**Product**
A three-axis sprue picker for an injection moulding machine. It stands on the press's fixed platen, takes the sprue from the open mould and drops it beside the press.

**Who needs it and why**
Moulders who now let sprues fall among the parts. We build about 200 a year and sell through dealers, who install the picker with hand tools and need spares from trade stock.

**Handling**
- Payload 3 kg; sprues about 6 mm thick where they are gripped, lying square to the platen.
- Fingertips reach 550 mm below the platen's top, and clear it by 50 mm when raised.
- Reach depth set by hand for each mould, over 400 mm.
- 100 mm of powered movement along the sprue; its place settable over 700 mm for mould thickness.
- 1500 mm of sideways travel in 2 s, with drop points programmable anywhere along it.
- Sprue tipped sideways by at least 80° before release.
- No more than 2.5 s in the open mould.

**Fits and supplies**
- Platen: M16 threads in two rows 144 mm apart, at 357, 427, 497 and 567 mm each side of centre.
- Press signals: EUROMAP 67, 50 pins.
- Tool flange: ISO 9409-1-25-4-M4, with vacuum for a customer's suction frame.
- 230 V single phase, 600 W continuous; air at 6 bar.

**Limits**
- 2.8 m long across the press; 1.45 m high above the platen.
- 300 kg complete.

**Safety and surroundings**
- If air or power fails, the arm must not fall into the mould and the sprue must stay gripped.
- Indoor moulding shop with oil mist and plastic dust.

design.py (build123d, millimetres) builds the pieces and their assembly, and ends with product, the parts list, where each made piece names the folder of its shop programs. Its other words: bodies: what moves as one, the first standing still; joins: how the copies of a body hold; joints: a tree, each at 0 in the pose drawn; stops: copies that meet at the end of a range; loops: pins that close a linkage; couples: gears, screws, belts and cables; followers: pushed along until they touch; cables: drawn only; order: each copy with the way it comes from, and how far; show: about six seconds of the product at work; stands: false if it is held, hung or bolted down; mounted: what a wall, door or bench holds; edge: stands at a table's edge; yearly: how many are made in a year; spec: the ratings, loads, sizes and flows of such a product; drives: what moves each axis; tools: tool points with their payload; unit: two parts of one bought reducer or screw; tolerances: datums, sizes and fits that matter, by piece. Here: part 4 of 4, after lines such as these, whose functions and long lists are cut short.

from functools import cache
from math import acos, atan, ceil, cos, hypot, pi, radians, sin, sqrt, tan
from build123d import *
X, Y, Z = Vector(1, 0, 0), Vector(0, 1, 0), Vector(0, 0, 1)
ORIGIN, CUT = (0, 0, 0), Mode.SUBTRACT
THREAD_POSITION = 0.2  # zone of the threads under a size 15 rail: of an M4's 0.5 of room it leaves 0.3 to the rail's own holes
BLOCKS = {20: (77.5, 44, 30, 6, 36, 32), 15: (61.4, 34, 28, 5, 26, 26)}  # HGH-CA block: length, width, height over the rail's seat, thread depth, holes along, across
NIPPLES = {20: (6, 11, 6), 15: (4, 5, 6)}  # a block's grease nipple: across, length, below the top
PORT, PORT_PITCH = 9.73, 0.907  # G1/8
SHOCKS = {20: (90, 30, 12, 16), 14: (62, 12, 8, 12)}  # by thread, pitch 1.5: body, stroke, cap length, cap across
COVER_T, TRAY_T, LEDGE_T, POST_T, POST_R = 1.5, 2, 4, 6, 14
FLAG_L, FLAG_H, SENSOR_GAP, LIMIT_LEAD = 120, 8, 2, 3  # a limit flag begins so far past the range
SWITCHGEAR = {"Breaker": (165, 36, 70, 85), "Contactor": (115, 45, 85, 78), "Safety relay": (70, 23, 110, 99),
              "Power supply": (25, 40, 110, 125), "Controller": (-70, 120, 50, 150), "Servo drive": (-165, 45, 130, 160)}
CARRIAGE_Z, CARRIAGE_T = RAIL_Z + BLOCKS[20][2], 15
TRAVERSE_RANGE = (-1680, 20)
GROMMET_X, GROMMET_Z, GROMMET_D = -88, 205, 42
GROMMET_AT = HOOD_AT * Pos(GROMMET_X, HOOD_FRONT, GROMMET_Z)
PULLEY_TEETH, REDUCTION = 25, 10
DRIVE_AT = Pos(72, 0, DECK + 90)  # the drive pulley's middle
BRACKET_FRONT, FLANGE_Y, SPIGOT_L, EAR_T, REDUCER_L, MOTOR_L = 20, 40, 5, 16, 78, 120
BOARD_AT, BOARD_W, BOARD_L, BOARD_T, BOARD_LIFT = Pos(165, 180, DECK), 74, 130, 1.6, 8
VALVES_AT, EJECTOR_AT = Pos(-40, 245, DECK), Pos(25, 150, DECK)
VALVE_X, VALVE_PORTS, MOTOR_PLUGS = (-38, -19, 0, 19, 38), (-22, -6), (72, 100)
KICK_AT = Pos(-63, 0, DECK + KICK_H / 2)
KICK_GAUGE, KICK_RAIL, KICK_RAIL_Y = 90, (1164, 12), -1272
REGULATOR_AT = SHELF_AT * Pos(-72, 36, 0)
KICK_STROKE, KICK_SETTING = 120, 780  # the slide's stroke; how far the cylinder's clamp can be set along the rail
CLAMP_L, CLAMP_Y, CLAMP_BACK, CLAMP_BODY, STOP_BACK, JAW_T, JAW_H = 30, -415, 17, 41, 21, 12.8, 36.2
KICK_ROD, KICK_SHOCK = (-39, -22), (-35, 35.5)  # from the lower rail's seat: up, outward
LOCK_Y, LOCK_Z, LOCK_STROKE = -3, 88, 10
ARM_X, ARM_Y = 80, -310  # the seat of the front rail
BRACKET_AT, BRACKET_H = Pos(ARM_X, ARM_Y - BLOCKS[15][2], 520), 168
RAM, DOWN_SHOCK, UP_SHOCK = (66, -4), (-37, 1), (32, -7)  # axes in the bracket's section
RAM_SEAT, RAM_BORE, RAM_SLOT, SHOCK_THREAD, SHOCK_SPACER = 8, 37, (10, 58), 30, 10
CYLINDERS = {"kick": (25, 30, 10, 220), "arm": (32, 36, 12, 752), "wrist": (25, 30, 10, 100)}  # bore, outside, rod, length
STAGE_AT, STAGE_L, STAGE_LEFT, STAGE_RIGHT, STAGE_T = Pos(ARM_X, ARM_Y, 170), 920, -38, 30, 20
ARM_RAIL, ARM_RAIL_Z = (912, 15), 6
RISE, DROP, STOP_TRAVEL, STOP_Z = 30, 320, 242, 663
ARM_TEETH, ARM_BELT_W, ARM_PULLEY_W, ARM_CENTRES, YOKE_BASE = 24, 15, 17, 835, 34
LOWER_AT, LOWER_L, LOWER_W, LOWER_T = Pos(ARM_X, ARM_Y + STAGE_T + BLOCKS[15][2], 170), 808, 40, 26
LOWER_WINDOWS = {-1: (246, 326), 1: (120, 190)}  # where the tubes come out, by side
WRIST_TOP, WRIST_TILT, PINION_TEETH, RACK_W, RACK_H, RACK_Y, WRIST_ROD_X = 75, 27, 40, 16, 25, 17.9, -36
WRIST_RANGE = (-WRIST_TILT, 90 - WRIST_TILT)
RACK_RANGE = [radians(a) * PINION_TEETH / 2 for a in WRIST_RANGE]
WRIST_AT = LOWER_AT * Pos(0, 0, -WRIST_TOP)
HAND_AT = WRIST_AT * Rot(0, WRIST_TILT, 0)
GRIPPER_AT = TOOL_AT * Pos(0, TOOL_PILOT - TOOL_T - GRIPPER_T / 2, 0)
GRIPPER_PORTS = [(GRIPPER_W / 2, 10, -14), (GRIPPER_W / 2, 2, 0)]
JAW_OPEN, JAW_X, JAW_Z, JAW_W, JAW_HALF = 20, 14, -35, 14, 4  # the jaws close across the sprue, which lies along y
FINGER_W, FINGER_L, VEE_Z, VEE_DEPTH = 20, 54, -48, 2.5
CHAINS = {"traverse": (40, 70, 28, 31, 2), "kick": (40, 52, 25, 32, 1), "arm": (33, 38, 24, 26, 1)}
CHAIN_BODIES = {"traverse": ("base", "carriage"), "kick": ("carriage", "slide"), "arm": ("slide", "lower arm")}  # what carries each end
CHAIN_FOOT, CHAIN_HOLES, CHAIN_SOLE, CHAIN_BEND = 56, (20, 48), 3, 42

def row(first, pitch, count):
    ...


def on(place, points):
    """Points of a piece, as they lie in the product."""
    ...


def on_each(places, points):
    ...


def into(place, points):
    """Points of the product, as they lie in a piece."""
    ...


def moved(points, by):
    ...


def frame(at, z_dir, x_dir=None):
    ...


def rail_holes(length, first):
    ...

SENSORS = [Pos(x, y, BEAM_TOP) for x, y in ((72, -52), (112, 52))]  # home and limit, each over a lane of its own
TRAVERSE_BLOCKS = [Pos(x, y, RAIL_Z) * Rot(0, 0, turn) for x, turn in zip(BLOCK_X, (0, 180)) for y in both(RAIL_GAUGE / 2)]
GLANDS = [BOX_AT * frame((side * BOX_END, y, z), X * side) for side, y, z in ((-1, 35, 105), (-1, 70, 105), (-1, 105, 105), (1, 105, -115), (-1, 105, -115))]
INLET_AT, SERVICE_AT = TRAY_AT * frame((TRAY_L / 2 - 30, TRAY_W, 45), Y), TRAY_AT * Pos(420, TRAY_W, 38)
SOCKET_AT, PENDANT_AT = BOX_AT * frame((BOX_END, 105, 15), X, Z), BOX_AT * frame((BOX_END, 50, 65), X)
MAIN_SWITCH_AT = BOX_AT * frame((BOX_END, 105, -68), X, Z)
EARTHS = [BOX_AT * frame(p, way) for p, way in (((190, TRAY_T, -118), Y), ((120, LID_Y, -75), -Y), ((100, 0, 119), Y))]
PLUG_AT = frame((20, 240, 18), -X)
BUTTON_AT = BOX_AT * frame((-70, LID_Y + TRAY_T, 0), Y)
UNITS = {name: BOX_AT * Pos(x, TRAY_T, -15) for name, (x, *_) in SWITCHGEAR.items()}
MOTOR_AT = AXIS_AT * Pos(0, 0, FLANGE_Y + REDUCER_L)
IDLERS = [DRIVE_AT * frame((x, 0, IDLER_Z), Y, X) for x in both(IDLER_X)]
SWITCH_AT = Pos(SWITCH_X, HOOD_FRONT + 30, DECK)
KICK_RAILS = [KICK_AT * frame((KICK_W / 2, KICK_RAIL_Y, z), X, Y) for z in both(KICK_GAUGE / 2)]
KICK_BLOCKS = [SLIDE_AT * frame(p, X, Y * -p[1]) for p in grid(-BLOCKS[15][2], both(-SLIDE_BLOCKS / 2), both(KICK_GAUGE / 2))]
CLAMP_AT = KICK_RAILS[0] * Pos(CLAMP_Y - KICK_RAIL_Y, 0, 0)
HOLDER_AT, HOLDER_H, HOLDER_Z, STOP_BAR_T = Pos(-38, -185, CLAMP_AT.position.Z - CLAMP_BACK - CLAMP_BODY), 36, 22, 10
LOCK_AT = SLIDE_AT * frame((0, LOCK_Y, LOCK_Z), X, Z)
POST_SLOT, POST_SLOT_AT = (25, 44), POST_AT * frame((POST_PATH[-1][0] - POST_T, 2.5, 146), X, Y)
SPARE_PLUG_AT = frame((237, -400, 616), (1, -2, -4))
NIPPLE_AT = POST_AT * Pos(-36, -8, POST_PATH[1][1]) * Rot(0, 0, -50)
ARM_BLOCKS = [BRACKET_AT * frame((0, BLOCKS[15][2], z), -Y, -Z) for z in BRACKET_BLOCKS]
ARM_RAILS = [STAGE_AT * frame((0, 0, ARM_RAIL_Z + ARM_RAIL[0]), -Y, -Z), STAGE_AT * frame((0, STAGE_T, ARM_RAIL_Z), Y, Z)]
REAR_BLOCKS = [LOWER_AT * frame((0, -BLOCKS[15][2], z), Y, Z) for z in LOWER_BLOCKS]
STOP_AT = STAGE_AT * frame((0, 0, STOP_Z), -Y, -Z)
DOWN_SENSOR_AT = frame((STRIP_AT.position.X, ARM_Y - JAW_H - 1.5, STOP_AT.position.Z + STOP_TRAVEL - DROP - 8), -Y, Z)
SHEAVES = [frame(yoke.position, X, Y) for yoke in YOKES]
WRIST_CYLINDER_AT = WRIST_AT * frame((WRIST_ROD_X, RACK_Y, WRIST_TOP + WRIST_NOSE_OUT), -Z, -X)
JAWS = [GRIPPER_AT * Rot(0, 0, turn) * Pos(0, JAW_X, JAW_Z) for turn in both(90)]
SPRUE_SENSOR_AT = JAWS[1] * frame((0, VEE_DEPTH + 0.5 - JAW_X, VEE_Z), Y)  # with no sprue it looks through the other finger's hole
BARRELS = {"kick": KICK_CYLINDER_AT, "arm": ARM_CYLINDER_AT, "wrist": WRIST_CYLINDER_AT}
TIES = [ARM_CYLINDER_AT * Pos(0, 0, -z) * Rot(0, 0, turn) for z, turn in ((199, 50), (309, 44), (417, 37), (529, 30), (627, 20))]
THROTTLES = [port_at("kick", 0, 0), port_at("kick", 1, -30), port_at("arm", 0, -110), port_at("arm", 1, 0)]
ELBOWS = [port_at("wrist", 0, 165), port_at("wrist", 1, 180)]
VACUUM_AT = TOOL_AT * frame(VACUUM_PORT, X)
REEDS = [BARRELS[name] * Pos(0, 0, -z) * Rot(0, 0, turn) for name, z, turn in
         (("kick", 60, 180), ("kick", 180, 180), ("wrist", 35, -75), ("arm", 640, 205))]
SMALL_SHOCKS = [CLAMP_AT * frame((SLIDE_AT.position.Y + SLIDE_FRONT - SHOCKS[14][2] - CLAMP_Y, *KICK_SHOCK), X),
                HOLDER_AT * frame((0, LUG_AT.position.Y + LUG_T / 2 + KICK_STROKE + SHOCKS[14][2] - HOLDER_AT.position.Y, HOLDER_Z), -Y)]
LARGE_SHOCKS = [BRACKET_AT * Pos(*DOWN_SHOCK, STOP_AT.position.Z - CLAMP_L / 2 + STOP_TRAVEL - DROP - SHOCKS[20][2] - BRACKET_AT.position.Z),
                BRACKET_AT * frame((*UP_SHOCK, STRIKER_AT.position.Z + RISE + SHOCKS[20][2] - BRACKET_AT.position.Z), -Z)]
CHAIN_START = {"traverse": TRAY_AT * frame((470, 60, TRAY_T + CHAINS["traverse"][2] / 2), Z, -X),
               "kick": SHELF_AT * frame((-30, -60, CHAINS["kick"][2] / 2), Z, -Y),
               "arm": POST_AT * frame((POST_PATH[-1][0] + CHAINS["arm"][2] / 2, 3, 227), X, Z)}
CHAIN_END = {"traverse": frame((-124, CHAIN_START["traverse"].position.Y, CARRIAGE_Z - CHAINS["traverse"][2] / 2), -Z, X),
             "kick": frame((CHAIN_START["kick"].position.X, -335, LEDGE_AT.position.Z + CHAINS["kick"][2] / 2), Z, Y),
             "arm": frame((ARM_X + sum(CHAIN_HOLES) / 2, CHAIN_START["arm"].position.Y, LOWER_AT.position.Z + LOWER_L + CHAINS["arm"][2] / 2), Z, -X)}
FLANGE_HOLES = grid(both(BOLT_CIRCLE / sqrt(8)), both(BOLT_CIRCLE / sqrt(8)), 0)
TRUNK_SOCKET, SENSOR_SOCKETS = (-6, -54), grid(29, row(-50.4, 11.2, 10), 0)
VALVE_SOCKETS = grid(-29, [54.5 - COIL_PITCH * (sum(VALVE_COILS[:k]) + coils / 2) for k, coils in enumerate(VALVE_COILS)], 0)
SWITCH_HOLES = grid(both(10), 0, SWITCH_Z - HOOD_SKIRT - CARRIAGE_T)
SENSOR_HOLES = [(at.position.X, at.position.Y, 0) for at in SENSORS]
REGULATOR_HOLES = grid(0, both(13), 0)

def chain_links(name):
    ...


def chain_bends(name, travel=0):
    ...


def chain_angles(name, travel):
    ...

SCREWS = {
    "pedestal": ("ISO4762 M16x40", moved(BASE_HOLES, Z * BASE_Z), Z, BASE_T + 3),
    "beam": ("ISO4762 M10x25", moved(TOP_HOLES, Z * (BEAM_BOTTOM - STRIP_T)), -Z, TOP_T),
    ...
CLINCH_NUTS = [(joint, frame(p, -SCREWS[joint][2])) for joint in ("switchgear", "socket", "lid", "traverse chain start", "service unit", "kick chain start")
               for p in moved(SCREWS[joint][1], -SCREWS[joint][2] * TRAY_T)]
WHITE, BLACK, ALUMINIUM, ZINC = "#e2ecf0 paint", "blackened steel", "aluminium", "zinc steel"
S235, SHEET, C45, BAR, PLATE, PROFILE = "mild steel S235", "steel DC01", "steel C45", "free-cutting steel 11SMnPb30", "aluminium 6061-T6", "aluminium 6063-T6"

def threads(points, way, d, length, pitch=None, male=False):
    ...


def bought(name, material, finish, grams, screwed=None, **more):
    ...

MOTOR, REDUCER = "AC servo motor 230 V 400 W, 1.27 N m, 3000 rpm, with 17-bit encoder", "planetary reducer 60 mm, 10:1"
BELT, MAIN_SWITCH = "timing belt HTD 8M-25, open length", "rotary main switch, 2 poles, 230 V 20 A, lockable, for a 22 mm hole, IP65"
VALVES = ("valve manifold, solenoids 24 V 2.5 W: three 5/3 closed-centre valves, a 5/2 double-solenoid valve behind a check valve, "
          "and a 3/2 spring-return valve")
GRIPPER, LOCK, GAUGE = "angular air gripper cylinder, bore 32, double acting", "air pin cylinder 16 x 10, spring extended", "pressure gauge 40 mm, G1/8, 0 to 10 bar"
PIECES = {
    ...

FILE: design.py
    "Traverse belt": bought(BELT, "rubber CR", "#2c3138 rubber", 330), "Belt loop": bought(BELT, "rubber CR", "#2c3138 rubber", 35),
    "Arm belt": bought("timing belt HTD 1790-5M-15", "rubber CR", "black rubber", 100),
    "Buffer": bought("polyurethane buffer 25 x 25, M6 stud", "TPU", "black rubber", 10, threads([ORIGIN], -Z, 6, 12, male=True)),
    "Servo motor": bought(MOTOR, PLATE, "black paint", 950), "Servo rotor": bought(MOTOR, C45, "steel", 400),
    "Reducer": bought(REDUCER, PLATE, ALUMINIUM, 550, threads(FLANGE_HOLES, Z, 5, 12) + threads(moved(FLANGE_HOLES, Z * REDUCER_L), -Z, 4, 12)),
    "Reducer output": bought(REDUCER, C45, "steel", 380),
    "Reducer input": bought(REDUCER, C45, "steel", 100),
    "Lock cylinder": bought(LOCK, "brass C360", "chrome", 110, threads([ORIGIN], Z, 16, 26, 1.5, True)),
    "Lock pin": bought(LOCK, "hardened shaft steel", "steel", 35),
    "Gripper": bought(GRIPPER, PLATE, ALUMINIUM, 400), "Gripper jaw": bought(GRIPPER, C45, "steel", 40),
    **{name: bought(f"meter-out speed controller G1/8 with residual pressure release, push-in elbow {tube} mm", "brass C360", "light grey plastic", 22,
                    threads([ORIGIN], -Z, PORT, 5.5, PORT_PITCH, True)) for name, tube in (("Throttle", 8), ("Kick throttle", 6))},
    "Vacuum fitting": bought("push-in fitting G1/8, 6 mm", "brass C360", "chrome", 9, threads([ORIGIN], -Z, PORT, 5.5, PORT_PITCH, True)),
    "Elbow": bought("push-in elbow G1/8 with fixed orifice", "brass C360", "black plastic", 7, threads([ORIGIN], -Z, PORT, 5.5, PORT_PITCH, True)),
    "Manifold": bought(VALVES, PLATE, ALUMINIUM, 300),
    **{name: bought(VALVES, PLATE, "light grey plastic", grams) for name, grams in (("Solenoid valve", 130), ("Gripper valve", 130), ("Lock valve", 110))},
    "Air service unit": bought("air service unit G1/4: lockable shut-off, filter, soft-start and dump solenoid valve 24 V 2.5 W, pressure switch",
                               "aluminium A380", "light grey paint", 750),
    "Ejector": bought("vacuum ejector with solenoid valve 24 V 1 W", PLATE, "black plastic", 90),
    "Regulator": bought("air regulator G1/4, 0 to 10 bar", PLATE, "black plastic", 160,
                        threads(REGULATOR_HOLES, Z, 4, 10) + threads([(0, 0, 40)], -Z, PORT, 8, PORT_PITCH)),
    "Gauge": bought(GAUGE, SHEET, "black paint", 55, threads([ORIGIN], -Z, PORT, 7, PORT_PITCH, True)),
    "Gauge glass": bought(GAUGE, "PC", "white plastic", 3),
    "Air inlet": bought("push-in bulkhead union 8 mm, M16", "brass C360", "chrome", 35, threads([ORIGIN], -Z, 16, 8, 1.5, True)),
    "Vacuum switch": bought("digital vacuum switch 24 V", "ABS", "dark grey plastic", 40, threads(SWITCH_HOLES, -Y, 3, 9)),
    "Proximity switch": bought("inductive proximity sensor M12, 24 V", "brass C360", "chrome", 30, threads([ORIGIN], Z, 12, 55, 1, True)),
    "Switch nut": bought("sensor lock nut M12 x 1", "brass C360", "chrome", 4, threads([ORIGIN], Z, 12, 4, 1)),
    "Down sensor": bought("inductive proximity sensor M8, 24 V, range 3 mm", "brass C360", "chrome", 8, threads([ORIGIN], Z, 8, 22, 1, True)),
    "Sprue sensor": bought("diffuse photo sensor M5, 24 V", "stainless steel 303", "steel", 2, threads([ORIGIN], Z, 5, 17, 0.5, True)),
    "Reed switch": bought("cylinder reed sensor 24 V with band clip 30", "PA6", "black plastic", 8),
    "Arm reed switch": bought("cylinder reed sensor 24 V with band clip 36", "PA6", "black plastic", 9),
    **{name: bought("cable tie 4.8 mm", "PA6", "black plastic", grams) for name, grams in (("Cable tie", 1), ("Bundle tie", 0.5), ("Post tie", 1.2))},
    "Board spacer": bought("spacer 3.2 x 6 x 8", "brass C360", "brass", 1.4),
    "Recessed handle": bought("snap-in recessed pull 104 x 46", "ABS", "#c3d3e0 plastic", 16),
    "Grommet": bought("snap-in grommet", "TPE", "black rubber", 3),
    "Panel trim": bought("edge trim for 2 mm sheet", "TPE", "black rubber", 1),
    "Post trim": bought("edge trim for 6 mm plate", "TPE", "black rubber", 1.5),
    "Main switch": bought(MAIN_SWITCH, "PA6 V0", "dark grey plastic", 110, threads([(0, 0, -TRAY_T)], Z, 22, 10, 1, True)),
    "Switch handle": bought(MAIN_SWITCH, "PA6 V0", "red plastic", 35, threads([ORIGIN], Z, 22, 10, 1)),
    "Breaker": bought("circuit breaker, 2 poles, 230 V 6 A", "PA6 V0", "light grey plastic", 220),
    "Contactor": bought("contactor 9 A, coil 24 V", "PA6 V0", "dark grey plastic", 350),
    "Safety relay": bought("two-channel safety relay 24 V with delayed contacts", "PA6 V0", "yellow plastic", 190),
    "Power supply": bought("power supply 230 V to 24 V 3 A", PLATE, ALUMINIUM, 510),
    "Controller": bought("robot controller 24 V with EUROMAP 67 relays", "PC-ABS V0", "dark grey plastic", 550),
    "Servo drive": bought("servo drive 230 V 400 W, 2.8 A, 8.4 A peak, with dynamic brake", "PC-ABS V0", "black plastic", 900),
    "Mains plug": bought("mains plug CEE 7/7, 230 V 16 A", "PVC", "black plastic", 55),
    "Grease nipple": bought("grease nipple M6 with side outlet", "brass C360", "brass", 8, threads([ORIGIN], -Z, 6, 5, male=True)),
    "Toothed washer": bought("toothed lock washer DIN 6798 A 4.3", "spring steel", ZINC, 0.2),
    "Lead plug": bought("M8 sensor plug, 3 pins, moulded on its lead", "PVC", "black plastic", 4),
    "Earth lug": bought("earth ring terminal M4", "copper", "steel", 0.4),
    "Gland": {"bought": "GLAND M16"}, "Gland nut": bought("gland lock nut M16 x 1.5", "brass C360", "chrome", 8, threads([ORIGIN], Z, 16, 5, 1.5)),
    "Press socket": bought("EUROMAP 67 connector, 50 pins, bulkhead housing 32A", "aluminium A380", "grey paint", 190),
    "Pendant socket": bought("panel socket M16, 12 pins, for the teach pendant", "brass C360", "chrome", 20, threads([ORIGIN], -Z, 16, 12, 1.5, True)),
    "Stop button": bought("emergency stop button 22 mm, two break contacts, 24 V", "PA6", "red plastic", 45, threads([ORIGIN], -Z, 22, 14, 1, True)),
    "Button nut": bought("button lock nut M22 x 1", "PA6", "black plastic", 2, threads([ORIGIN], Z, 22, 6, 1)),
}
# Fine threads in which a shock absorber or a sensor is set and then locked by its nut
PIECES["Kick clamp"]["threads"] = threads([(-CLAMP_L / 2, *KICK_SHOCK)], X, 14, CLAMP_L, 1.5)
PIECES["Shock holder"]["threads"] = threads([(0, -10, HOLDER_Z)], Y, 14, 20, 1.5)
PIECES["Arm bracket"]["threads"] = threads([(*DOWN_SHOCK, BRACKET_H - SHOCK_THREAD), (*UP_SHOCK, 0)], Z, 20, SHOCK_THREAD, 1.5)
PIECES["Carriage plate"]["threads"] = threads(SENSOR_HOLES, Z, 12, CARRIAGE_T, 1)


def each(piece, *numbers):
    return [f"{piece}-{k}" for k in numbers]


def one(*pieces):
    return [f"{piece}-1" for piece in pieces]


def clinched(*joints):
    return each("Clinch nut", *[k for k, (joint, _) in enumerate(CLINCH_NUTS, 1) if joint in joints])


# The order of assembly; each step also says which body its copies belong to
BODIES = {"base": []}


def put(body, names, way=None, travel=60, **more):
    """body: one for all copies, or one for each."""
    for name, owner in zip(names, [body] * len(names) if isinstance(body, str) else body):
        BODIES.setdefault(owner, []).append(name)
    return {"put": names, **({"from": list(way), "travel": travel} if way else {}), **more}


def fasten(body, joint):
    size, holes, way, _ = SCREWS[joint]
    before = sum(len(other[1]) for other in list(SCREWS.values())[:list(SCREWS).index(joint)] if other[0] == size)
    return put(body, each(f"Screw {size}", *row(before + 1, 1, len(holes))), way, int(size.split("x")[1]) + 8)


def aside(name, steps, way=None, travel=60, **more):
    return [{"group": name, "steps": steps}, {"put": [f"@{name}"], **({"from": list(way), "travel": travel} if way else {}), **more}]


def cap_steps(k, way):
    return aside(f"cap {k}", [put("base", each("Cap wrap", k)), put("base", each("Cap cheek", 2 * k - 1), way.cross(Z)),
                              put("base", each("Cap cheek", 2 * k), Z.cross(way))], way, 80)


def bearing(use, k, inner, outer, way):
    return put([inner, outer], each(f"{use} inner ring", k) + each(f"{use} outer ring", k), way, 50)


def idler_steps(k):
    wheel = f"idler {k}"
    return aside(wheel, [put(wheel, each("Idler", k)), bearing("Idler", 2 * k, "carriage", wheel, Y), put("carriage", each("Idler spacer", k), -Y),
                         bearing("Idler", 2 * k - 1, "carriage", wheel, -Y), put("carriage", each("Idler axle", k), Y)], -Y, 60)


def sheave_steps(k, way):
    wheel = f"arm pulley {k}"
    steps = [put(wheel, each("Arm pulley", k)), bearing("Pulley", 2 * k - 1, "middle stage", wheel, -X), put("middle stage", each("Pulley spacer", k), X),
             bearing("Pulley", 2 * k, "middle stage", wheel, X), put("middle stage", each("Shim", 2 * k - 1), -X),
             put("middle stage", each("Shim", 2 * k), X)]
    return aside(wheel, steps, X, 40) + [put("middle stage", each("Yoke", k), way), put("middle stage", each("Shoulder screw", k), X)]


def chain_steps(name, fixed, moving):
    title = f"{name.title()} chain"
    return [put(fixed, one(f"{title} start"), Plane(CHAIN_START[name]).z_dir, 20), fasten(fixed, f"{name} chain start"),
            put(moving, one(f"{title} end"), Plane(CHAIN_END[name]).z_dir, 20), fasten(moving, f"{name} chain end"),
            *[put(f"{name} link {k}", each(f"{title} link", k), in_place="opened") for k in row(1, 1, CHAINS[name][3])]]


def damper(axis, k, body, way):
    return put([body, f"{axis.lower()} plunger {k}"], each(f"{axis} damper", k) + each(f"{axis} plunger", k), way, 90)


ORDER = [
    put("base", one("Foot plate")), put("base", each("Riser rib", 1, 2), Z), put("base", each("Riser gusset", 1, 2), Z),
    put("base", one("Riser plate"), Z),
    *aside("pedestal", [put("base", one("Pedestal base")), put("base", one("Pedestal web", "Pedestal soffit"), Z),
                        put("base", each("Pedestal side", 1), -Y),
                        put("base", each("Pedestal side", 2), Y), put("base", one("Pedestal top"), Z)], Z, 60),
    put("base", each("Washer M16", *range(1, 7)), Z, 20), fasten("base", "pedestal"),
    *aside("beam", [put("base", one("Traverse beam")), put("base", each("Rail strip", 1, 2), Z), put("base", each("Beam pad", 1, 2), -Z),
                    put("base", each("Cap tongue", 1, 2), X), put("base", each("Cap tongue", 3, 4), -X)], Z, 60),
    fasten("base", "beam"),
    put("base", each("Traverse rail", 1, 2), Z), fasten("base", "traverse rails"),
    put("base", each("Sensor flag", 1, 2, 3), Z), fasten("base", "flags"),
    put("carriage", each("Traverse block", 1, 2), X, 340), put("carriage", each("Traverse block", 3, 4), X, 170),
    *cap_steps(1, X), *cap_steps(2, -X), fasten("base", "caps above"), fasten("base", "caps below"),
    put("base", each("Belt anchor", 1, 2) + each("End stop", 1, 2) + one("Tension block"), Z),
    fasten("base", "anchors"), fasten("base", "end stops"), fasten("base", "tension block"), fasten("base", "tension"),
    put("base", each("Buffer", 1), -X, 20), put("base", each("Buffer", 2), X, 20),
    put("base", one("Traverse belt"), Z), put("base", each("Anchor cover", 1, 2), Z), fasten("base", "anchor covers"),
    *aside("tray", [put("base", one("Chain tray")), put("base", clinched("traverse chain start"), -Z, 8), put("base", clinched("service unit"), -Y, 8)], Y, 60),
    fasten("base", "tray"), put("base", one("Air service unit"), Y), fasten("base", "service unit"),
    *aside("box", [put("base", one("Control box")), put("base", clinched("switchgear") + each("Earth stud", 1), -Y, 12), put("base", clinched("socket"), -X, 8),
                   *aside("shell", [put("base", one("Box shell")), put("base", clinched("lid"), -Y, 8)], Y, 170)], Y, 60),
    fasten("base", "box"),
    put("base", each("Gland", 1, 2, 3, 5), -X, 20), put("base", each("Gland nut", 1, 2, 3, 5), X, 15),
    put("base", each("Gland", 4) + one("Press socket", "Pendant socket"), X, 20),
    put("base", each("Gland nut", 4, 7), path=[[-40, 0, 0], [0, 0, 15], [0, 120, 0]]),
    put("base", one("Air inlet"), Y), put("base", each("Gland nut", 6), -Y, 15), fasten("base", "socket"),
    put("base", one(*SWITCHGEAR) + each("Earth lug", 1, 3), Y, 160), fasten("base", "switchgear"),
    put("base", each("Toothed washer", 1, 3), Y, 20), put("base", each("Nut M4", 1), Y, 20), fasten("base", "earth"),
    put("base", one("Main switch"), path=[[-40, 0, 0], [0, 90, 0]]), put("base", one("Switch handle"), X, 20),
    # carriage, with the kick beam bolted on from below, and drive
    *aside("carriage", [put("carriage", one("Carriage plate")), put("carriage", each("Dowel 8x20", 1, 2) + each("Dowel 6x20", 1, 2), Z),
                        put("carriage", one("Kick beam"), Z), put("carriage", one("Nut bar"), Y, 220), fasten("carriage", "kick beam"),
                        put("carriage", each("Nip guard", 1, 2), -Z), fasten("carriage", "guards")], Z, 60),
    fasten("carriage", "carriage"),
    put("carriage", each("Proximity switch", 1, 2), Z), put("carriage", each("Switch nut", 1, 2), Z),
    *aside("drive", [put("carriage", one("Motor bracket")),
                     put(["carriage", "drive pulley", "rotor"], one("Reducer", "Reducer output", "Reducer input"), Y), fasten("carriage", "reducer"),
                     put(["carriage", "rotor"], one("Servo motor", "Servo rotor"), Y), fasten("carriage", "motor"),
                     put("drive pulley", one("Reducer key"), path=[[4, 0, 0], [0, -40, 0]]),
                     *aside("pulley", [put("drive pulley", one("Pulley shaft")), put("drive pulley", one("Pulley key"), -X, 10),
                                       put("drive pulley", one("Drive pulley"), -Y), bearing("Drive", 1, "drive pulley", "carriage", -Y),
                                       bearing("Drive", 2, "drive pulley", "carriage", Y)], -Y, 60),
                     *idler_steps(1), *idler_steps(2), put("carriage", each("Idler washer", 1, 2), -Y),
                     put("carriage", one("Bearing plate"), -Y), fasten("carriage", "idlers")], Z, 80),
    fasten("carriage", "drive"), put("carriage", one("Belt loop"), in_place="threaded"),
    # kick axis
    put("carriage", each("Kick rail", 1, 2), X, 10), fasten("carriage", "kick rails"),
    put("slide", each("Kick block", 1, 2), -Y, 1060), put("slide", each("Kick block", 3, 4), -Y, 1000),
    put("slide", one("Slide plate"), X), fasten("slide", "slide"),
    put("clamp", one("Kick clamp"), -Z), put("clamp", one("Rail jaw"), Z, 20), fasten("clamp", "kick clamp"), fasten("carriage", "clamp stops"),
    damper("Kick", 1, "clamp", -Y), put("clamp", each("Nut M14", 1), -Y),
    *aside("kick cylinder", [put(["clamp", "slide"], one("Kick cylinder", "Kick piston")), put("slide", each("Rod nut", 1), Y),
                             put("clamp", each("Reed switch", 1, 2), -Y, 200)], -Y, 130),
    put("clamp", each("Nose nut", 1), Y, 110), put("slide", one("Rod lug"), Y), fasten("slide", "lug"),
    put("slide", each("Rod nut", 2), Y, 20), put("clamp", each("Kick throttle", 1, 2), Plane(THROTTLES[0]).z_dir, 20),
    *aside("rear stop", [put("clamp", one("Stop bar")), put("clamp", one("Shock holder"), Z), fasten("clamp", "holder"),
                         damper("Kick", 2, "clamp", Y), put("clamp", each("Nut M14", 2), Y)], -Z, 60),
    fasten("clamp", "stop bar"),
    put(["slide", "lock pin"], one("Lock cylinder", "Lock pin"), -X),
    # telescopic arm, built up on the slide
    put("slide", one("Arm bracket"), X), fasten("slide", "bracket"),
    *aside("arm cylinder", [put(["slide", "middle stage"], one("Arm cylinder", "Arm piston")), put("middle stage", each("Rod nut", 3), -Z)], Z, 560),
    put("slide", one("Arm nose nut"), -Z, 380), put("slide", one("Arm reed switch"), Z, 140), put("slide", each("Throttle", 1, 2), -Y, 20),
    damper("Arm", 1, "slide", Z), put("slide", each("Nut M20", 1), Z, 80), put("slide", each("Nut M20", 2), Z, 80), damper("Arm", 2, "slide", -Z),
    put("slide", one("Damper spacer"), -Z, 80), put("slide", each("Nut M20", 3), -Z),
    *aside("middle stage", [put("middle stage", one("Middle stage")), put("middle stage", each("Arm rail", 1), -Y), fasten("middle stage", "front rail"),
                            put("middle stage", each("Arm rail", 2), Y), fasten("middle stage", "rear rail"),
                            put("middle stage", one("Lock catch"), -X), fasten("middle stage", "catch"), put("middle stage", each("Dowel 6x20", 3, 4), X),
                            put("middle stage", one("Striker"), X), fasten("middle stage", "striker"),
                            put(["slide", "lower arm"], each("Arm block", 1, 3), Z, 600), put(["slide", "lower arm"], each("Arm block", 2, 4), Z, 500),
                            put("down stop", one("Down stop"), -X), put("down stop", one("Stop jaw"), X), fasten("down stop", "down stop"),
                            put("middle stage", one("Head plate"), Z), fasten("middle stage", "head"), fasten("middle stage", "spare"),
                            put("middle stage", one("Sole plate"), -Z), fasten("middle stage", "sole"),
                            *aside("arm belt", [put("middle stage", one("Arm belt")), *sheave_steps(1, -Z), *sheave_steps(2, Z)], X, 60),
                            fasten("middle stage", "lower yoke"), put("middle stage", each("Nut M5", 1, 2), X),
                            fasten("middle stage", "upper yoke")], path=[[0, 0, -25], [0, 100, 0]]),
    fasten("slide", "arm blocks"), put("slide", each("Belt grip", 1), path=[[0, 5, 0], [60, 0, 0]]), fasten("slide", "front grip"),
    put("middle stage", each("Rod nut", 4), -Z, 20),
    *aside("down sensor", [put("slide", one("Sensor strip")), put("slide", one("Down sensor"), -Y), put("slide", each("Sensor nut", 1), Y),
                           put("slide", each("Sensor nut", 2), -Y)], -Y, 60), fasten("slide", "sensor strip"),
    *aside("lower arm", [put("lower arm", one("Wrist housing")), put("lower arm", each("Dowel", 1, 2), Y), bearing("Front", 1, "hand", "lower arm", -Y),
                         put("hand", one("Wrist shaft"), -Y), put("hand", one("Pinion key"), path=[list(Plane(HAND_AT).x_dir * 4), [0, 40, 0]]),
                         put("hand", one("Pinion"), Y),
                         *aside("wrist cylinder", [put(["lower arm", "rack"], one("Wrist cylinder", "Wrist piston")),
                                                   put("lower arm", each("Nose nut", 2), -Z, 80)], Z, 80),
                         put("rack", one("Rack"), Y),
                         put("lower arm", one("Wrist cover"), Y), fasten("lower arm", "wrist cover"), bearing("Rear", 1, "hand", "lower arm", Y),
                         put("hand", one("Washer M6"), Y), fasten("hand", "wrist shaft"),
                         put("lower arm", each("Reed switch", 3), Z, 90), put("lower arm", each("Elbow", 1, 2), -X),
                         put("lower arm", one("Lower arm"), -Y), fasten("lower arm", "splice"), put("lower arm", one("Belt link"), -Y),
                         fasten("lower arm", "link")], Y, 60),
    fasten("lower arm", "lower arm"), put("lower arm", each("Belt grip", 2), path=[[0, -5, 0], [60, 0, 0]]), fasten("lower arm", "rear grip"),
    *aside("tool plate", [put("hand", one("Tool plate")), put("hand", each("Dowel 4x10", 1), Y), put("hand", each("Dowel 4x10", 2, 3), -Y),
                          put("hand", one("Vacuum fitting"), Plane(HAND_AT).x_dir), put("hand", one("Outlet screw"), -Plane(HAND_AT).z_dir)], -Y, 60),
    fasten("hand", "tool plate"),
    *aside("gripper", [put(["hand", "jaw 1", "jaw 2"], one("Gripper") + each("Gripper jaw", 1, 2)),
                       put("jaw 1", each("Finger", 1), -Y), fasten("jaw 1", "finger 1"), put("jaw 2", each("Finger", 2), -Y), fasten("jaw 2", "finger 2"),
                       *[put("jaw 2", one(piece), Plane(JAWS[1]).y_dir) for piece in ("Sprue sensor", "Sprue sensor nut")]], -Y, 60),
    fasten("hand", "gripper"),
    # chains, air, electrics and covers
    *aside("shelf", [put("carriage", one("Chain shelf")), put("carriage", clinched("kick chain start"), -Z, 8)], -X, 60), fasten("carriage", "shelf"),
    *aside("panel", [put("carriage", one("Cable panel")), put("carriage", one("Grommet"), -Y), put("carriage", one("Panel trim"), -X)], Z, 250),
    fasten("carriage", "panel side"), fasten("carriage", "panel front"),
    put("carriage", one("Regulator"), Z), fasten("carriage", "regulator"), put("carriage", one("Gauge", "Gauge glass"), Z),
    put("slide", one("Chain post"), Z), fasten("slide", "post"), put("slide", one("Post trim"), -X), put("slide", one("Chain ledge"), -X),
    fasten("slide", "ledge"), put("slide", one("Grease nipple"), Z),
    *chain_steps("traverse", "base", "carriage"), *chain_steps("kick", "carriage", "slide"), *chain_steps("arm", "slide", "lower arm"),
    put("slide", each("Cable tie", *range(1, 6)) + each("Bundle tie", 1, 2, 3) + one("Post tie"), in_place="tied"),
    put("carriage", one("Manifold", "Gripper valve", "Lock valve") + each("Solenoid valve", 1, 2, 3), Z), fasten("carriage", "valves"),
    put("carriage", one("Ejector", "Switch bracket") + each("Board spacer", 1, 2, 3, 4), Z), fasten("carriage", "ejector"),
    fasten("carriage", "switch bracket"),
    put("carriage", one("Vacuum switch", "IO board"), Z), fasten("carriage", "switch"), fasten("carriage", "board"),
    *aside("nose", [put("carriage", one("Nose wrap")), put("carriage", each("Nose cheek", 1), -X), put("carriage", each("Nose cheek", 2), X)], -Y,
           60), fasten("carriage", "nose"),
    *aside("hood", [put("carriage", one("Hood wrap")), put("carriage", one("Hood front"), -Y), put("carriage", one("Hood back"), Y),
                    put("carriage", one("Recessed handle"), X)], Z, 340),
    fasten("carriage", "hood back"), fasten("carriage", "hood side"),
    put("base", one("Lid seal"), Y),
    *aside("lid", [put("base", one("Box lid")), put("base", one("Stop button") + each("Earth stud", 2), Y),
                   put("base", one("Button nut") + each("Earth lug", 2), -Y),
                   put("base", each("Toothed washer", 2), -Y), put("base", each("Nut M4", 2), -Y)], Y, 170),
    fasten("base", "lid"),
    put("base", one("Mains plug"), Y), put("slide", one("Lead plug"), X),
]


def joined(how, piece, others):
    return [[piece, other, how] for other in others]


JOINS = [
    # MAG fillet welds
    *joined("weld", "Foot plate-1", each("Riser rib", 1, 2) + each("Riser gusset", 1, 2)),
    *joined("weld", "Riser plate-1", each("Riser rib", 1, 2) + each("Riser gusset", 1, 2)),
    *[join for side in each("Pedestal side", 1, 2) for join in joined("weld", side,
            one("Pedestal base", "Pedestal web", "Pedestal soffit", "Pedestal top"))],
    *joined("weld", "Traverse beam-1", each("Rail strip", 1, 2) + each("Beam pad", 1, 2) + each("Cap tongue", 1, 2, 3, 4)),
    # TIG corner welds, ground flush
    *joined("weld", "Cap wrap-1", each("Cap cheek", 1, 2)), *joined("weld", "Cap wrap-2", each("Cap cheek", 3, 4)),
    *joined("weld", "Nose wrap-1", each("Nose cheek", 1, 2)), *joined("weld", "Hood wrap-1", one("Hood front", "Hood back")),
    ["Control box-1", "Box shell-1", "weld"],
    ["Lid seal-1", "Box shell-1", "glue"],  # self-adhesive
    *joined("press", "Carriage plate-1", each("Dowel 8x20", 1, 2) + each("Dowel 6x20", 1, 2)), *joined("press", "Middle stage-1", each("Dowel 6x20", 3, 4)),
    *joined("press", "Tool plate-1", each("Dowel 4x10", 1, 2, 3)),
    *joined("press", "Pulley shaft-1", one("Drive pulley") + each("Drive inner ring", 1, 2)),
    ["Bearing plate-1", "Drive outer ring-1", "press"], ["Motor bracket-1", "Drive outer ring-2", "press"],
    *[[f"{wheel}-{(k + 1) // 2}", f"{use} outer ring-{k}", "press"] for wheel, use in (("Idler", "Idler"), ("Arm pulley", "Pulley"))
      for k in (1, 2, 3, 4)],
    *joined("press", "Wrist housing-1", one("Front outer ring") + each("Dowel", 1, 2)), ["Wrist cover-1", "Rear outer ring-1", "press"],
    *joined("press", "Wrist shaft-1", one("Pinion", "Front inner ring", "Rear inner ring")),
    *joined("clamp", "Kick cylinder-1", each("Reed switch", 1, 2)), ["Wrist cylinder-1", "Reed switch-3", "clamp"],
    ["Arm cylinder-1", "Arm reed switch-1", "clamp"],
    *[[tie, "Arm cylinder-1", "tie"] for tie in each("Cable tie", *range(1, 6))], ["Post tie-1", "Chain post-1", "tie"],
    ["Recessed handle-1", "Hood wrap-1", "snap"], *joined("snap", "Cable panel-1", one("Grommet", "Panel trim")), ["Post trim-1", "Chain post-1", "snap"],
    *joined("press", "Control box-1", clinched("switchgear", "socket") + each("Earth stud", 1)), *joined("press", "Box shell-1", clinched("lid")),
    ["Box lid-1", "Earth stud-2", "press"],
    *joined("press", "Chain tray-1", clinched("traverse chain start", "service unit")), *joined("press", "Chain shelf-1", clinched("kick chain start")),
]


def joint(name, kind, on_body, moves, at, axis, span=None, **more):
    return {"name": name, "type": kind, "on": on_body, "moves": moves, "at": list(at.position), "axis": list(axis),
            **({"range": list(span)} if span else {}), **more}

JOINTS = [
    joint("traverse", "slide", "base", "carriage", TRAVERSE_BLOCKS[0], X, TRAVERSE_RANGE),
    joint("kick setting", "slide", "carriage", "clamp", CLAMP_AT, Y, (-KICK_SETTING, 0), holds_by=["Rail jaw-1", "Kick rail-1"],
          after=chain_angles("kick", -KICK_SETTING)),
    # The slide runs on the carriage's rails; only its stroke is counted from the clamp
    joint("kick", "slide", "clamp", "slide", KICK_BLOCKS[0], Y, (0, KICK_STROKE)),
    joint("vertical", "slide", "slide", "middle stage", ARM_BLOCKS[0], Z, (-DROP, RISE), after={"down stop": STOP_TRAVEL}),
    joint("telescope", "slide", "middle stage", "lower arm", REAR_BLOCKS[0], Z, (-DROP, RISE)),
    joint("wrist", "hinge", "lower arm", "hand", WRIST_AT, Y, WRIST_RANGE),
    *[joint(f"jaw {k}", "hinge", "hand", f"jaw {k}", at, Plane(at).x_dir, (0, JAW_OPEN)) for k, at in enumerate(JAWS, 1)],
    joint("rack", "slide", "lower arm", "rack", WRIST_CYLINDER_AT, Z, RACK_RANGE),
    joint("down stop", "slide", "middle stage", "down stop", STOP_AT, Z, (0, STOP_TRAVEL), holds_by=["Stop jaw-1", "Arm rail-1"]),
    joint("drop lock", "slide", "slide", "lock pin", LOCK_AT, X, (0, LOCK_STROKE), after={"vertical": RISE}),
    joint("drive pulley", "hinge", "carriage", "drive pulley", DRIVE_AT, Y), joint("rotor", "hinge", "carriage", "rotor", DRIVE_AT, Y),
    *[joint(f"idler {k}", "hinge", "carriage", f"idler {k}", at, Y) for k, at in enumerate(IDLERS, 1)],
    *[joint(f"arm pulley {k}", "hinge", "middle stage", f"arm pulley {k}", at, X) for k, at in enumerate(SHEAVES, 1)],
    joint("kick plunger 1", "slide", "clamp", "kick plunger 1", SMALL_SHOCKS[0], Y, (0, SHOCKS[14][1])),
    joint("kick plunger 2", "slide", "clamp", "kick plunger 2", SMALL_SHOCKS[1], -Y, (-SHOCKS[14][1], 0)),
    *[joint(f"arm plunger {k}", "slide", "slide", f"arm plunger {k}", at, Plane(at).z_dir, (-SHOCKS[20][1], 0)) for k, at in enumerate(LARGE_SHOCKS, 1)],
    *[joint(f"{name} chain {k}", "hinge", f"{name} link {k - 1}" if k > 1 else fixed, f"{name} link {k}", at, -Plane(at).y_dir,
            (-bend, CHAIN_BEND - bend), limp=True)
      for name, (fixed, _) in CHAIN_BODIES.items() for k, (at, bend) in enumerate(zip(chain_links(name), chain_bends(name)), 1)],
]


def run(axis, start, end, steps, seconds):
    chain, ratio = ("arm", 2) if axis == "vertical" else (axis, 1)
    return [{"move": {axis: at, **chain_angles(chain, ratio * at)}, "seconds": seconds / steps, "steady": True}
            for at in row(start + (end - start) / steps, (end - start) / steps, steps)]


def jaws(angle):
    return {"move": {"jaw 1": angle, "jaw 2": angle}, "seconds": 0.15}


# ======== Cables and tubes

def bends(corners, radius):
    """Points and directions along straights that arcs join, each as wide as there is room for, up to radius."""
    points = [Vector(c) for c in corners]
    points[1:-1] = [b for a, b, c in zip(points, points[1:], points[2:]) if 3 < (b - a).get_angle(c - b) < 177]
    legs = [b - a for a, b in zip(points, points[1:])]
    tans = [0] + [tan(radians(a.get_angle(b)) / 2) for a, b in zip(legs, legs[1:])] + [0]
    found = []
    for k, p in enumerate(points[1:-1], 1):
        reach = tans[k] * min(radius, *[0.95 * legs[j].length / (tans[j] + tans[j + 1] + 1e-9) for j in (k - 1, k)])
        a, b = legs[k - 1].normalized(), legs[k].normalized()
        found += [(p - a * reach, a), (p + b * reach, b)] if reach > 0.5 else []
    return found


def spot(body, point, way, place=Location()):
    """A point of a cable with its direction; at a terminal or port, the way out."""
    return [body, list(on(place, [point])[0]), list((Vector(on(place, [way])[0]) - place.position).normalized())]


def bundle(body, corners, radius, up):
    """The frames of a way that several cables share: x runs along it."""
    frames, before = [], (Vector(corners[1]) - Vector(corners[0])).normalized()
    for point, way in bends(corners, radius):
        up, before = up - (before + way) * (up.dot(way) / (1 + before.dot(way))), way
        frames.append((body, frame(point, up, way)))
    return frames


def in_chain(name, fixed, moving):
    links = [(f"{name} link {k}", at * Pos(CHAINS[name][0] / 2, 0, 0)) for k, at in enumerate(chain_links(name), 1)]
    flipped = Plane(CHAIN_END[name]).z_dir.dot(Plane(links[-1][1]).z_dir) < 0
    return [(fixed, CHAIN_START[name] * Pos(-16, 0, 0)), *links, (moving, CHAIN_END[name] * Pos(16, 0, 0) * Rot(180 * flipped, 0, 0))]


def strand(frames, y, z=0):
    return [spot(body, (0, y, z), X, at) for body, at in frames]


def cable(d, finish, *stations):
    """Stations are spots, and between them corners (x, y, z), which are rounded."""
    (body, point, way), through, corners = stations[-1], [], []
    for station in [*stations[:-1], spot(body, point, -Vector(way))]:
        if isinstance(station, tuple):
            corners.append(station)
            continue
        if corners:
            (body, start, out), (_, end, way) = through[-1], station
            route = [start, Vector(start) + Vector(out) * 3.6 * d, *corners, Vector(end) - Vector(way) * 3.6 * d, end]
            through += [spot(body, p, heading) for p, heading in bends([c for c in route if c], 10 * d)]
        through, corners = through + [station], []
    return {"d": d, "finish": finish, "through": through}


def terminal(name, side, x=0, y=25):
    """On the upper (1) or lower (-1) face of a unit in the control box."""
    return spot("base", (x, y, side * SWITCHGEAR[name][3] / 2), Z * side, UNITS[name])


def above(station, z):
    return (*station[1][:2], z)


def jumper(d, finish, start, end, z):
    return cable(d, finish, start, above(start, z), above(end, z), end)


def main_switch(point, way):
    return spot("base", point, way, MAIN_SWITCH_AT)


def socket(place):
    return spot("carriage", (*place[:2], BOARD_LIFT + BOARD_T), Z, BOARD_AT)


def valve_port(valve, port):
    return spot("carriage", (VALVE_X[valve], VALVE_PORTS[port], 63), Z, VALVES_AT)


def to_slide(source, y, z):
    """From a valve or socket under the hood, through the grommet and the kick chain."""
    level = GROMMET_AT.position.Z + z
    return [source, above(source, level), (GROMMET_X + y, 0, level), *strand(KICK_WAY, y, z)]


def to_wrist(source, y, z, side=-1):
    return to_slide(source, y, z) + strand(ARM_WAY + WINDOW_WAYS[side], y, z)


def to_hand(source, y, port, reach):
    """Down behind the sole plate, and forward to a port of the hand in a loop that follows the wrist."""
    knee = port.position + (Plane(port).z_dir + Y - Z / 3) * reach
    return [*to_wrist(source, y, -3.1, side=1), spot("lower arm", knee + (Y + Z) * 22, -Z), spot("lower arm", knee, -Y), spot("hand", ORIGIN, Z, port)]


def past_post(source, y, z):
    end, slot = CHAIN_END["kick"].position, POST_SLOT_AT.position
    return [*to_slide(source, y, z), (end.X + y, slot.Y - y / 2.5, end.Z - z), spot("slide", (slot.X + POST_T, slot.Y - y / 2.5, end.Z - z), X)]


def to_clamp(source, y, z, lane):
    """Down past the arm bracket, and back under the slide in a loop that rolls with the kick."""
    return [*past_post(source, y, z), (-4, -244 - y / 2.5, 813), (14 + lane, -332, 783), (22 + lane, -402, 708), (34 + lane, -382, 590),
            (56 + lane, -368, 484),
            spot("slide", (16 + lane, -330, 484), Y - X / 2), spot("clamp", (-80 - lane, -270, 484), -Y)]


def throttle(k, body):
    return spot(body, (24, 0, 15), X, THROTTLES[k])


def elbow(k):
    return spot("lower arm", (17, 0, 7), X, ELBOWS[k])


def reed(k, body, barrel, side):
    return spot(body, (barrel / 2 + 3.5, 0, 12 * side), Z * side, REEDS[k])


TEAL, BLUE, RED, GREEN, IVORY, SHEATH = "#0b7f9c plastic", "#1490cf plastic", "#d9503c plastic", "#1d6558 plastic", "#d9d2ab plastic", "black rubber"
LIVE, NEUTRAL, EARTH, SIGNAL = "brown plastic", "blue plastic", "#9cc22e plastic", "grey plastic"
LEAD, BY_ITSELF = 2.6, ()  # a sensor's lead; a stretch that needs no corners of its own
TRAVERSE_WAY = in_chain("traverse", "base", "carriage")
KICK_WAY = [("carriage", frame(GROMMET_AT.position + Y * 6, Z + X / 4, -Y)),
            *bundle("carriage", [GROMMET_AT.position, (GROMMET_X - 6, -152, 730), (-125, -114, 620), (-123, -170, 620)], 38, Z + X / 4),
            *in_chain("kick", "carriage", "slide")[1:]]
ARM_WAY = [*bundle("slide", [(-123, -315, 813), (-123, -244, 828), (-70, -244, 828), (-70, -244, 880)], 26, -Z),
           *in_chain("arm", "slide", "lower arm")[:-2],
           *bundle("lower arm", [(140, -244, 991), (123, -244, 991), (ARM_X, -249, 1020), (ARM_X, -249, 900)], 26, Z)]
WINDOW_WAYS = {side: bundle("lower arm", on(LOWER_AT * Pos(0, LOWER_T / 2, top), [(0, 0, 20), (0, 0, -11), (30 * side, 0, -70), (30 * side, 0, -90)]),
                            26, -X) for side, (_, top) in LOWER_WINDOWS.items()}
LUG, LID_LUG, BEAM_LUG = [spot("base", at.position + Plane(at).z_dir - X * 4, Plane(at).z_dir - X) for at in EARTHS]
CORD_END = spot("base", (0, 0, -14), -Z, GLANDS[3])
SENSOR = dict(zip(("limit", "home", "vacuum", "kick back", "kick front", "arm up", "arm down", "wrist", "sprue", "spare"), map(socket, SENSOR_SOCKETS)))
COILS = [spot("carriage", (x, 27, 68), Z, VALVES_AT) for x in VALVE_X] + [spot("carriage", (0, 0, 38), Z, EJECTOR_AT)]

# Supply rails
#   230 V AC, 6 A: plug, cord, main switch, breaker; from there to the power supply, and through the contactor to the servo drive
#   24 V DC, 3 A: power supply; to controller and safety relay, and by the trunk (24 x 0.25 mm2) to the I/O board, fused there at 2 A
#   air, 0.5 MPa: service unit (shut-off, filter, soft-start and dump valve), inlet, hose through the traverse chain, regulator, manifold and ejector
# Drivers and inputs
#   servo motor, 2.8 A, 8.4 A peak: servo drive, motor cable 4 x 0.75 mm2; its encoder: servo drive, encoder cable; both through the traverse chain
#   ten coils of 0.1 A, two each for arm, wrist, gripper and kick, one each for drop lock and ejector: a transistor each on the I/O board, a lead a valve
#   dump valve, 0.1 A, and pressure switch: a four-core lead to the safety relay
#   home sensor: its one flag lies over the mould, and on it the traverse is held to 250 mm/s; limit sensor: a flag from each end of the range to the buffer
#   proximity, vacuum, reed and sprue sensors: a three-core lead each to the I/O board, and by the trunk to the controller's inputs
#   the press and the teach pendant: the controller, to their sockets on the box. There is no fan: the steel box sheds 45 W
# Stop: the button (four-core lead), the press's stop or a fall of air pressure opens the safety relay
#   at once it takes the 24 V from all coils: the 5/3 valves of arm, kick and wrist centre and shut both ports, so these axes stop where they are;
#   the dump valve vents the supply, the gripper keeps its state and its air behind its check valve, and the drop lock's spring sets it
#   the servo drive brakes, and 0.2 s later the contactor opens; a power cut does the same by the drive's dynamic brake
#   on reset the air returns slowly; for setting, the arm rests on the drop lock and the buttons on the throttles vent the cylinders
# Earth: the cord's core to a stud in the box; from there to lid, beam, power supply and servo drive, and by the motor cable to the carriage
CABLES = [
    # control box
    cable(8, SHEATH, spot("base", (0, 0, 60), Z, PLUG_AT), (-200, 240, 50), (-430, 260, 70), (-430, 190, 100), (-300, 195, 68), (-140, 205, 80),
          (-140, 205, 185), spot("base", (0, 0, 10), -Z, GLANDS[3]), spot("base", (0, 0, -14), Z, GLANDS[3])),
    *[cable(2.8, colour, CORD_END, (-296, 205 - y, 185), (-296, 205 - y, 232), main_switch((0, y, -52), -Z)) for colour, y in ((LIVE, 6), (NEUTRAL, -6))],
    *[jumper(2.8, colour, main_switch((-22, 14, x - 36), -X), terminal("Breaker", -1, x, 45), 194) for colour, x in ((LIVE, 9), (NEUTRAL, -9))],
    cable(2.8, EARTH, CORD_END, BY_ITSELF, LUG),
    *[cable(2.8, EARTH, LUG, (-290, 118, 168), above(end, 168), end) for end in (terminal("Power supply", -1, 0, 14), terminal("Servo drive", -1, 0, 18))],
    cable(2.8, EARTH, LUG, (-380, 180, 164), (-380, 232, 200), LID_LUG),  # long enough to set the lid aside
    cable(2.8, EARTH, LUG, (-258, 135, 200), (-240, 130, 240), (-240, 130, 395), (-362, 135, 395), BEAM_LUG),
    *[jumper(2.8, colour, terminal(source, side, x, y + x / 3), terminal(load, side, x, y + x / 3), z) for colour, x in ((LIVE, 9), (NEUTRAL, -9))
      for source, load, side, y, z in
      (("Breaker", "Contactor", 1, 25, 350), ("Breaker", "Power supply", 1, 45, 372), ("Contactor", "Servo drive", -1, 60, 180))],
    *[jumper(2, colour, terminal("Power supply", -1, x, y + x / 2), terminal(load, -1, x, y + x / 2), 192) for colour, x in ((RED, 4), (NEUTRAL, -4))
      for load, y in (("Controller", 30), ("Safety relay", 80))],
    jumper(4, SIGNAL, terminal("Safety relay", 1, 0, 62), terminal("Contactor", 1, 0, 62), 358),
    jumper(4, SIGNAL, terminal("Safety relay", 1, 0, 15), terminal("Controller", 1, 48, 15), 385),
    jumper(6, SIGNAL, terminal("Controller", 1, -45, 15), terminal("Servo drive", 1, 0, 15), 392),
    cable(4, SIGNAL, spot("base", (0, 0, -42), -Z, BUTTON_AT), (-510, 190, 385), (-370, 187, 385), terminal("Safety relay", 1, 0, 85)),
    cable(8, SIGNAL, terminal("Controller", 1, 20, 30), (-490, 132, 410), (-250, 205, 410), spot("base", ORIGIN, -Z, SOCKET_AT)),
    cable(5, SIGNAL, terminal("Controller", 1, 34, 30), (-476, 132, 400), (-275, 150, 400), spot("base", (0, 0, -12), -Z, PENDANT_AT)),
    cable(5, SIGNAL, terminal("Safety relay", -1, 0, 94), (-370, 196, 185), spot("base", (0, 0, -14), Z, GLANDS[4]),
          spot("base", (0, 0, 30), Z, GLANDS[4]), (-920, 259, 230), spot("base", (60, 24, -40), -Z, SERVICE_AT)),
    cable(8, BLUE, spot("base", (60, 54, 7), Y, SERVICE_AT), (-920, 335, 385), (-830, 335, 385), spot("base", (0, 0, 25), Z, INLET_AT)),
    # traverse chain: trunk, motor, encoder, air
    cable(9, SIGNAL, terminal("Controller", 1, -20, 33), (-530, 135, 405), (-730, 135, 405), (-840, 154, 357), *strand(TRAVERSE_WAY, 6),
          spot("carriage", (-55, 154, 519), X), (-20, 154, 519), (-20, 154, 695), above(socket(TRUNK_SOCKET), 695), socket(TRUNK_SOCKET)),
    *[cable(d, colour, terminal("Servo drive", 1, 0, y - 102), (-605, y, 405), (-730, y, 405), (-840, 160 - lane, 357), *strand(TRAVERSE_WAY, lane),
            spot("carriage", (-55, 160 - lane, 519), X), (-20, 160 - lane, 519), (-20, 160 - lane, 676),
            spot("carriage", (-9, -38, plug + 8), -X, MOTOR_AT))
      for d, colour, y, lane, plug in ((8, SHEATH, 170, -8, MOTOR_PLUGS[0]), (7, SHEATH, 205, -22, MOTOR_PLUGS[1]))],
    cable(8, BLUE, spot("base", (0, 0, -6), -Z, INLET_AT), (-830, 138, 385), *strand(TRAVERSE_WAY, 22), spot("carriage", (-55, 138, 519), X),
          (-20, 138, 519), (-20, 138, 631), (-100, 138, 631), (-100, -75, 631), spot("carriage", (28, -9, 24), X, REGULATOR_AT)),
    # under the hood
    cable(8, BLUE, spot("carriage", (28, 9, 24), X, REGULATOR_AT), (-109, 150, 631), spot("carriage", (-50, -36, 11), -Y, VALVES_AT)),
    jumper(4, BLUE, spot("carriage", (54, -18, 30), Z, VALVES_AT), spot("carriage", (0, 15, 50), Z, EJECTOR_AT), 622),
    cable(4, BLUE, spot("carriage", (0, -27, 28), -Y, EJECTOR_AT), (25, 90, 695), (160, -82, 695), spot("carriage", (-6, -12, 82), Z, SWITCH_AT)),
    *[jumper(3, SIGNAL, socket(place), coil, z) for place, coil, z in zip(VALVE_SOCKETS, COILS, row(712, -3.5, 6))],
    *[jumper(3, SHEATH, SENSOR[name], spot("carriage", (0, 0, FLAG_H + SENSOR_GAP + 55), Z, at), z)
      for name, at, z in zip(("home", "limit"), SENSORS, (687, 610))],
    jumper(3, SHEATH, SENSOR["vacuum"], spot("carriage", (6, -12, 82), Z, SWITCH_AT), 665),
    # kick chain and chain post: arm cylinder, drop lock, kick cylinder and their sensors
    cable(8, TEAL, *past_post(valve_port(0, 0), 13.6, 3.4), (-8, -249, 805), (10, -330, 772), (18, -394, 705), (42, -392, 595), throttle(2, "slide")),
    cable(8, TEAL, *past_post(valve_port(0, 1), -13.6, 3.4), (0, -240, 805), (18, -330, 775), (27, -394, 705), (54, -390, 598), (126, -386, 598),
          spot("slide", (128, -373, 682), Z + Y / 4),
          *[spot("slide", (22.8, 0, 0), -Z, at) for at in TIES], throttle(3, "slide")),
    cable(4, IVORY, *past_post(valve_port(3, 0), -8.6, 7.5), (0, -246, 800), (5, -292, 838), (-75, -298, 845), (-82, -298, 775),
          spot("slide", (24, 0, -35), X, LOCK_AT)),
    cable(LEAD, SHEATH, *past_post(SENSOR["arm down"], 3.1, 6.9), (-10, -247, 816), (24, -335, 770), (36, -392, 752), (57, -392, 747),
          spot("slide", (0, 0, 22), Z, DOWN_SENSOR_AT)),
    cable(LEAD, SHEATH, *past_post(SENSOR["arm up"], -3.1, -6.9), (-10, -241, 816), (24, -335, 770), (28, -364, 694), (118, -352, 694), (125, -318, 694),
          (155, -318, 694), reed(3, "slide", 36, 1)),
    cable(4, SHEATH, *past_post(SENSOR["spare"], 3.1, -7.4), (-50, -245, 817), (20, -275, 790), (28, -335, 750), (28, -362, 698), (118, -350, 698),
          (118, -315, 698),
          (165, -314, 696), (212, -338, 678), spot("slide", ORIGIN, -Z, SPARE_PLUG_AT)),  # for a tool's own sensor
    cable(4, IVORY, spot("slide", (10, 0, 6), X, NIPPLE_AT), (5, -300, 790), (-7, -412, 755), (-12, -400, 690),
          spot("slide", (-BLOCKS[15][0] / 2 - NIPPLES[15][1], 0, BLOCKS[15][2] - NIPPLES[15][2]), -X, KICK_BLOCKS[3])),  # grease line
    cable(6, GREEN, *to_clamp(valve_port(4, 0), 12.6, -3.8, 0), throttle(0, "clamp")),
    cable(6, GREEN, *to_clamp(valve_port(4, 1), -12.6, -3.8, 6.5), (-84, -420, 484), (-76, -560, 478), throttle(1, "clamp")),
    cable(LEAD, SHEATH, *to_clamp(SENSOR["kick back"], 9.2, -7, -7.5), (-68, -440, 490), (-37, -450, 498), reed(0, "clamp", 30, 1)),
    cable(LEAD, SHEATH, *to_clamp(SENSOR["kick front"], -9.2, -7, -4.5), (-72, -440, 490), (-46, -520, 500), (-35, -560, 520), reed(1, "clamp", 30, 1)),
    # arm chain and hollow lower arm: wrist, gripper, vacuum and their sensors
    cable(6, BLUE, *to_wrist(valve_port(1, 0), 0, 3.1), (44, -251, 345), (23, -262, 295), (23, -260, 250), elbow(0)),
    cable(6, RED, *to_wrist(valve_port(1, 1), -6.2, 3.1), BY_ITSELF, elbow(1)),
    *[cable(6, BLUE, *to_hand(valve_port(2, k), y, GRIPPER_AT * Pos(8, 0, 0) * frame(GRIPPER_PORTS[k], X), 40)) for k, y in ((0, 0), (1, 6.2))],
    cable(6, TEAL, *to_hand(spot("carriage", (0, -15, 50), Z, EJECTOR_AT), -6.2, VACUUM_AT * Pos(0, 0, 12), 28)),
    cable(LEAD, SHEATH, *to_wrist(SENSOR["wrist"], 4.8, 3.1), (50, -255, 345), (40, -263, 290), reed(2, "lower arm", 30, -1)),
    cable(LEAD, SHEATH, *to_wrist(SENSOR["sprue"], 7.6, 3.1), (48, -258, 345), (30, -272, 290), spot("lower arm", (28, -278, 180), -Z),
          spot("hand", (-42, 0, -62), -Z, GRIPPER_AT), spot("jaw 2", (0, 0, 17), Z, SPRUE_SENSOR_AT)),
]


def rail_threads(place, rails, rail):
    return [{"at": list(p), "position": THREAD_POSITION} for p in into(place, on_each(rails, moved(rail_holes(*rail), -Z * 4)))]


product = {
    "name": "Three-axis sprue picker for an injection moulding machine",
    "yearly": 200,
    "pieces": PIECES,
    "bodies": BODIES,
    "joins": JOINS,
    "joints": JOINTS,
    "stops": [{"joint": "wrist", "at": at, "between": ["Rack-1", dowel]} for at, dowel in zip(WRIST_RANGE, each("Dowel", 1, 2))],
    "loops": [{"between": [f"{name} link {CHAINS[name][3]}", moving], "at": list(CHAIN_END[name].position), "axis": list(Plane(CHAIN_END[name]).y_dir)}
              for name, (_, moving) in CHAIN_BODIES.items()],  # each chain's last link is pinned in its end bracket
    "couples": [
        *[{"follows": f"idler {k}", "drive": "traverse", "between": [f"Idler-{k}", "Traverse belt-1"], "friction": True} for k in (1, 2)],
        {"follows": "drive pulley", "drive": "traverse", "ratio": 360 / (PULLEY_TEETH * 8), "between": ["Drive pulley-1", "Belt loop-1"]},
        {"follows": "rotor", "drive": "drive pulley", "ratio": REDUCTION, "between": ["Reducer input-1", "Reducer output-1"], "unit": True},
        {"follows": "arm pulley 1", "drive": "vertical", "ratio": 360 / (ARM_TEETH * 5), "between": ["Arm pulley-1", "Arm belt-1"]},
        {"follows": "telescope", "drive": "vertical", "ratio": 1, "between": ["Belt grip-2", "Arm belt-1"]},
        {"follows": "arm pulley 2", "drive": "arm pulley 1", "between": ["Arm pulley-2", "Arm pulley-1"], "belt": "Arm belt-1"},
        {"follows": "rack", "drive": "wrist", "ratio": radians(PINION_TEETH / 2), "between": ["Rack-1", "Pinion-1"]},
    ],
    "followers": [{"joint": name.lower().replace("-", " "), "between": [name, other], "toward": 1} for name, other in
                  (("Kick plunger-1", "Slide plate-1"), ("Kick plunger-2", "Rod lug-1"), ("Arm plunger-1", "Down stop-1"),
                   ("Arm plunger-2", "Striker-1"))],
    # Air on the rod side: rated at 0.5 MPa, peak at 0.6. Traverse: 1.27 N m x 10 x 0.9 on a pitch radius of 31.8
    "drives": [
        {"joint": "traverse", "by": ["Servo motor-1", "Servo rotor-1"], "rated": 360, "peak": 1080, "speed": 1000},
        {"joint": "kick", "by": ["Kick cylinder-1", "Kick piston-1"], "rated": 206, "peak": 247, "speed": 400},
        {"joint": "vertical", "by": ["Arm cylinder-1", "Arm piston-1"], "rated": 345, "peak": 414, "speed": 900},
        {"joint": "wrist", "by": ["Wrist cylinder-1", "Wrist piston-1"], "rated": 4.1, "peak": 4.9, "speed": 250},
        *[{"joint": f"jaw {k}", "by": ["Gripper-1", f"Gripper jaw-{k}"], "rated": 2.5, "peak": 3, "speed": 200} for k in (1, 2)],
        {"joint": "drop lock", "by": ["Lock cylinder-1", "Lock pin-1"], "rated": 60, "peak": 75, "speed": 100},
    ],
    # Each finger presses with 52 N. A 6 mm sprue in the Vs bears over 100 N across them, and 44 N along them by friction alone
    "tools": [{"on": "Gripper-1", "at": on(GRIPPER_AT, [(0, 0, JAW_Z + VEE_Z)])[0], "payload_kg": 3}],
    "tolerances": {"Kick beam": {"general": "ISO 2768-mK", "features": rail_threads(KICK_AT, KICK_RAILS, KICK_RAIL)},
                   "Middle stage": {"general": "ISO 2768-mK", "features": rail_threads(STAGE_AT, ARM_RAILS, ARM_RAIL)}},
    "cables": CABLES,
    "order": ORDER,
    "show": [
        {"move": {"down stop": STOP_TRAVEL, "wrist": -WRIST_TILT}, "seconds": 0.4},  # the setter's hand moves the stop, once for each mould
        jaws(JAW_OPEN), *run("kick", 0, KICK_STROKE, 3, 0.3), *run("vertical", 0, -DROP, 8, 0.6),  # into the open mould
        *run("kick", KICK_STROKE, 0, 3, 0.3), jaws(2),  # the fingers pass on both sides of the sprue, and close on it
        *run("kick", 0, KICK_STROKE, 3, 0.3), *run("vertical", -DROP, RISE, 10, 0.6),  # pull it off the moving half and lift it out
        *run("kick", KICK_STROKE, 0, 3, 0.3), *run("traverse", 0, -1440, 18, 1.5), *run("vertical", RISE, -180, 6, 0.4),  # over the gate and down
        {"move": {"wrist": WRIST_RANGE[1]}, "seconds": 0.4}, jaws(JAW_OPEN),
        *run("vertical", -180, 0, 6, 0.4), *run("traverse", -1440, 0, 18, 1.5),
    ],
    "stands": False,
    "mounted": ["Foot plate-1"],  # bolted on top of the press's fixed platen
    "edge": [0, -1, 60],  # the platen's edge: the mould opens below it
    "spec": {"grams": 249000,
             "volts": 230, "watts": 600,
             "flows": [{"of": "air", "bar": 6, "in": list(on(THROTTLES[k], [(20, 0, 15)])[0]),
                        "out": list(on(BARRELS[name], [(0, 0, 18 - CYLINDERS[name][3])])[0]), "bore": 2.5}
                       for name, k in (("kick", 1), ("arm", 3))]},
}
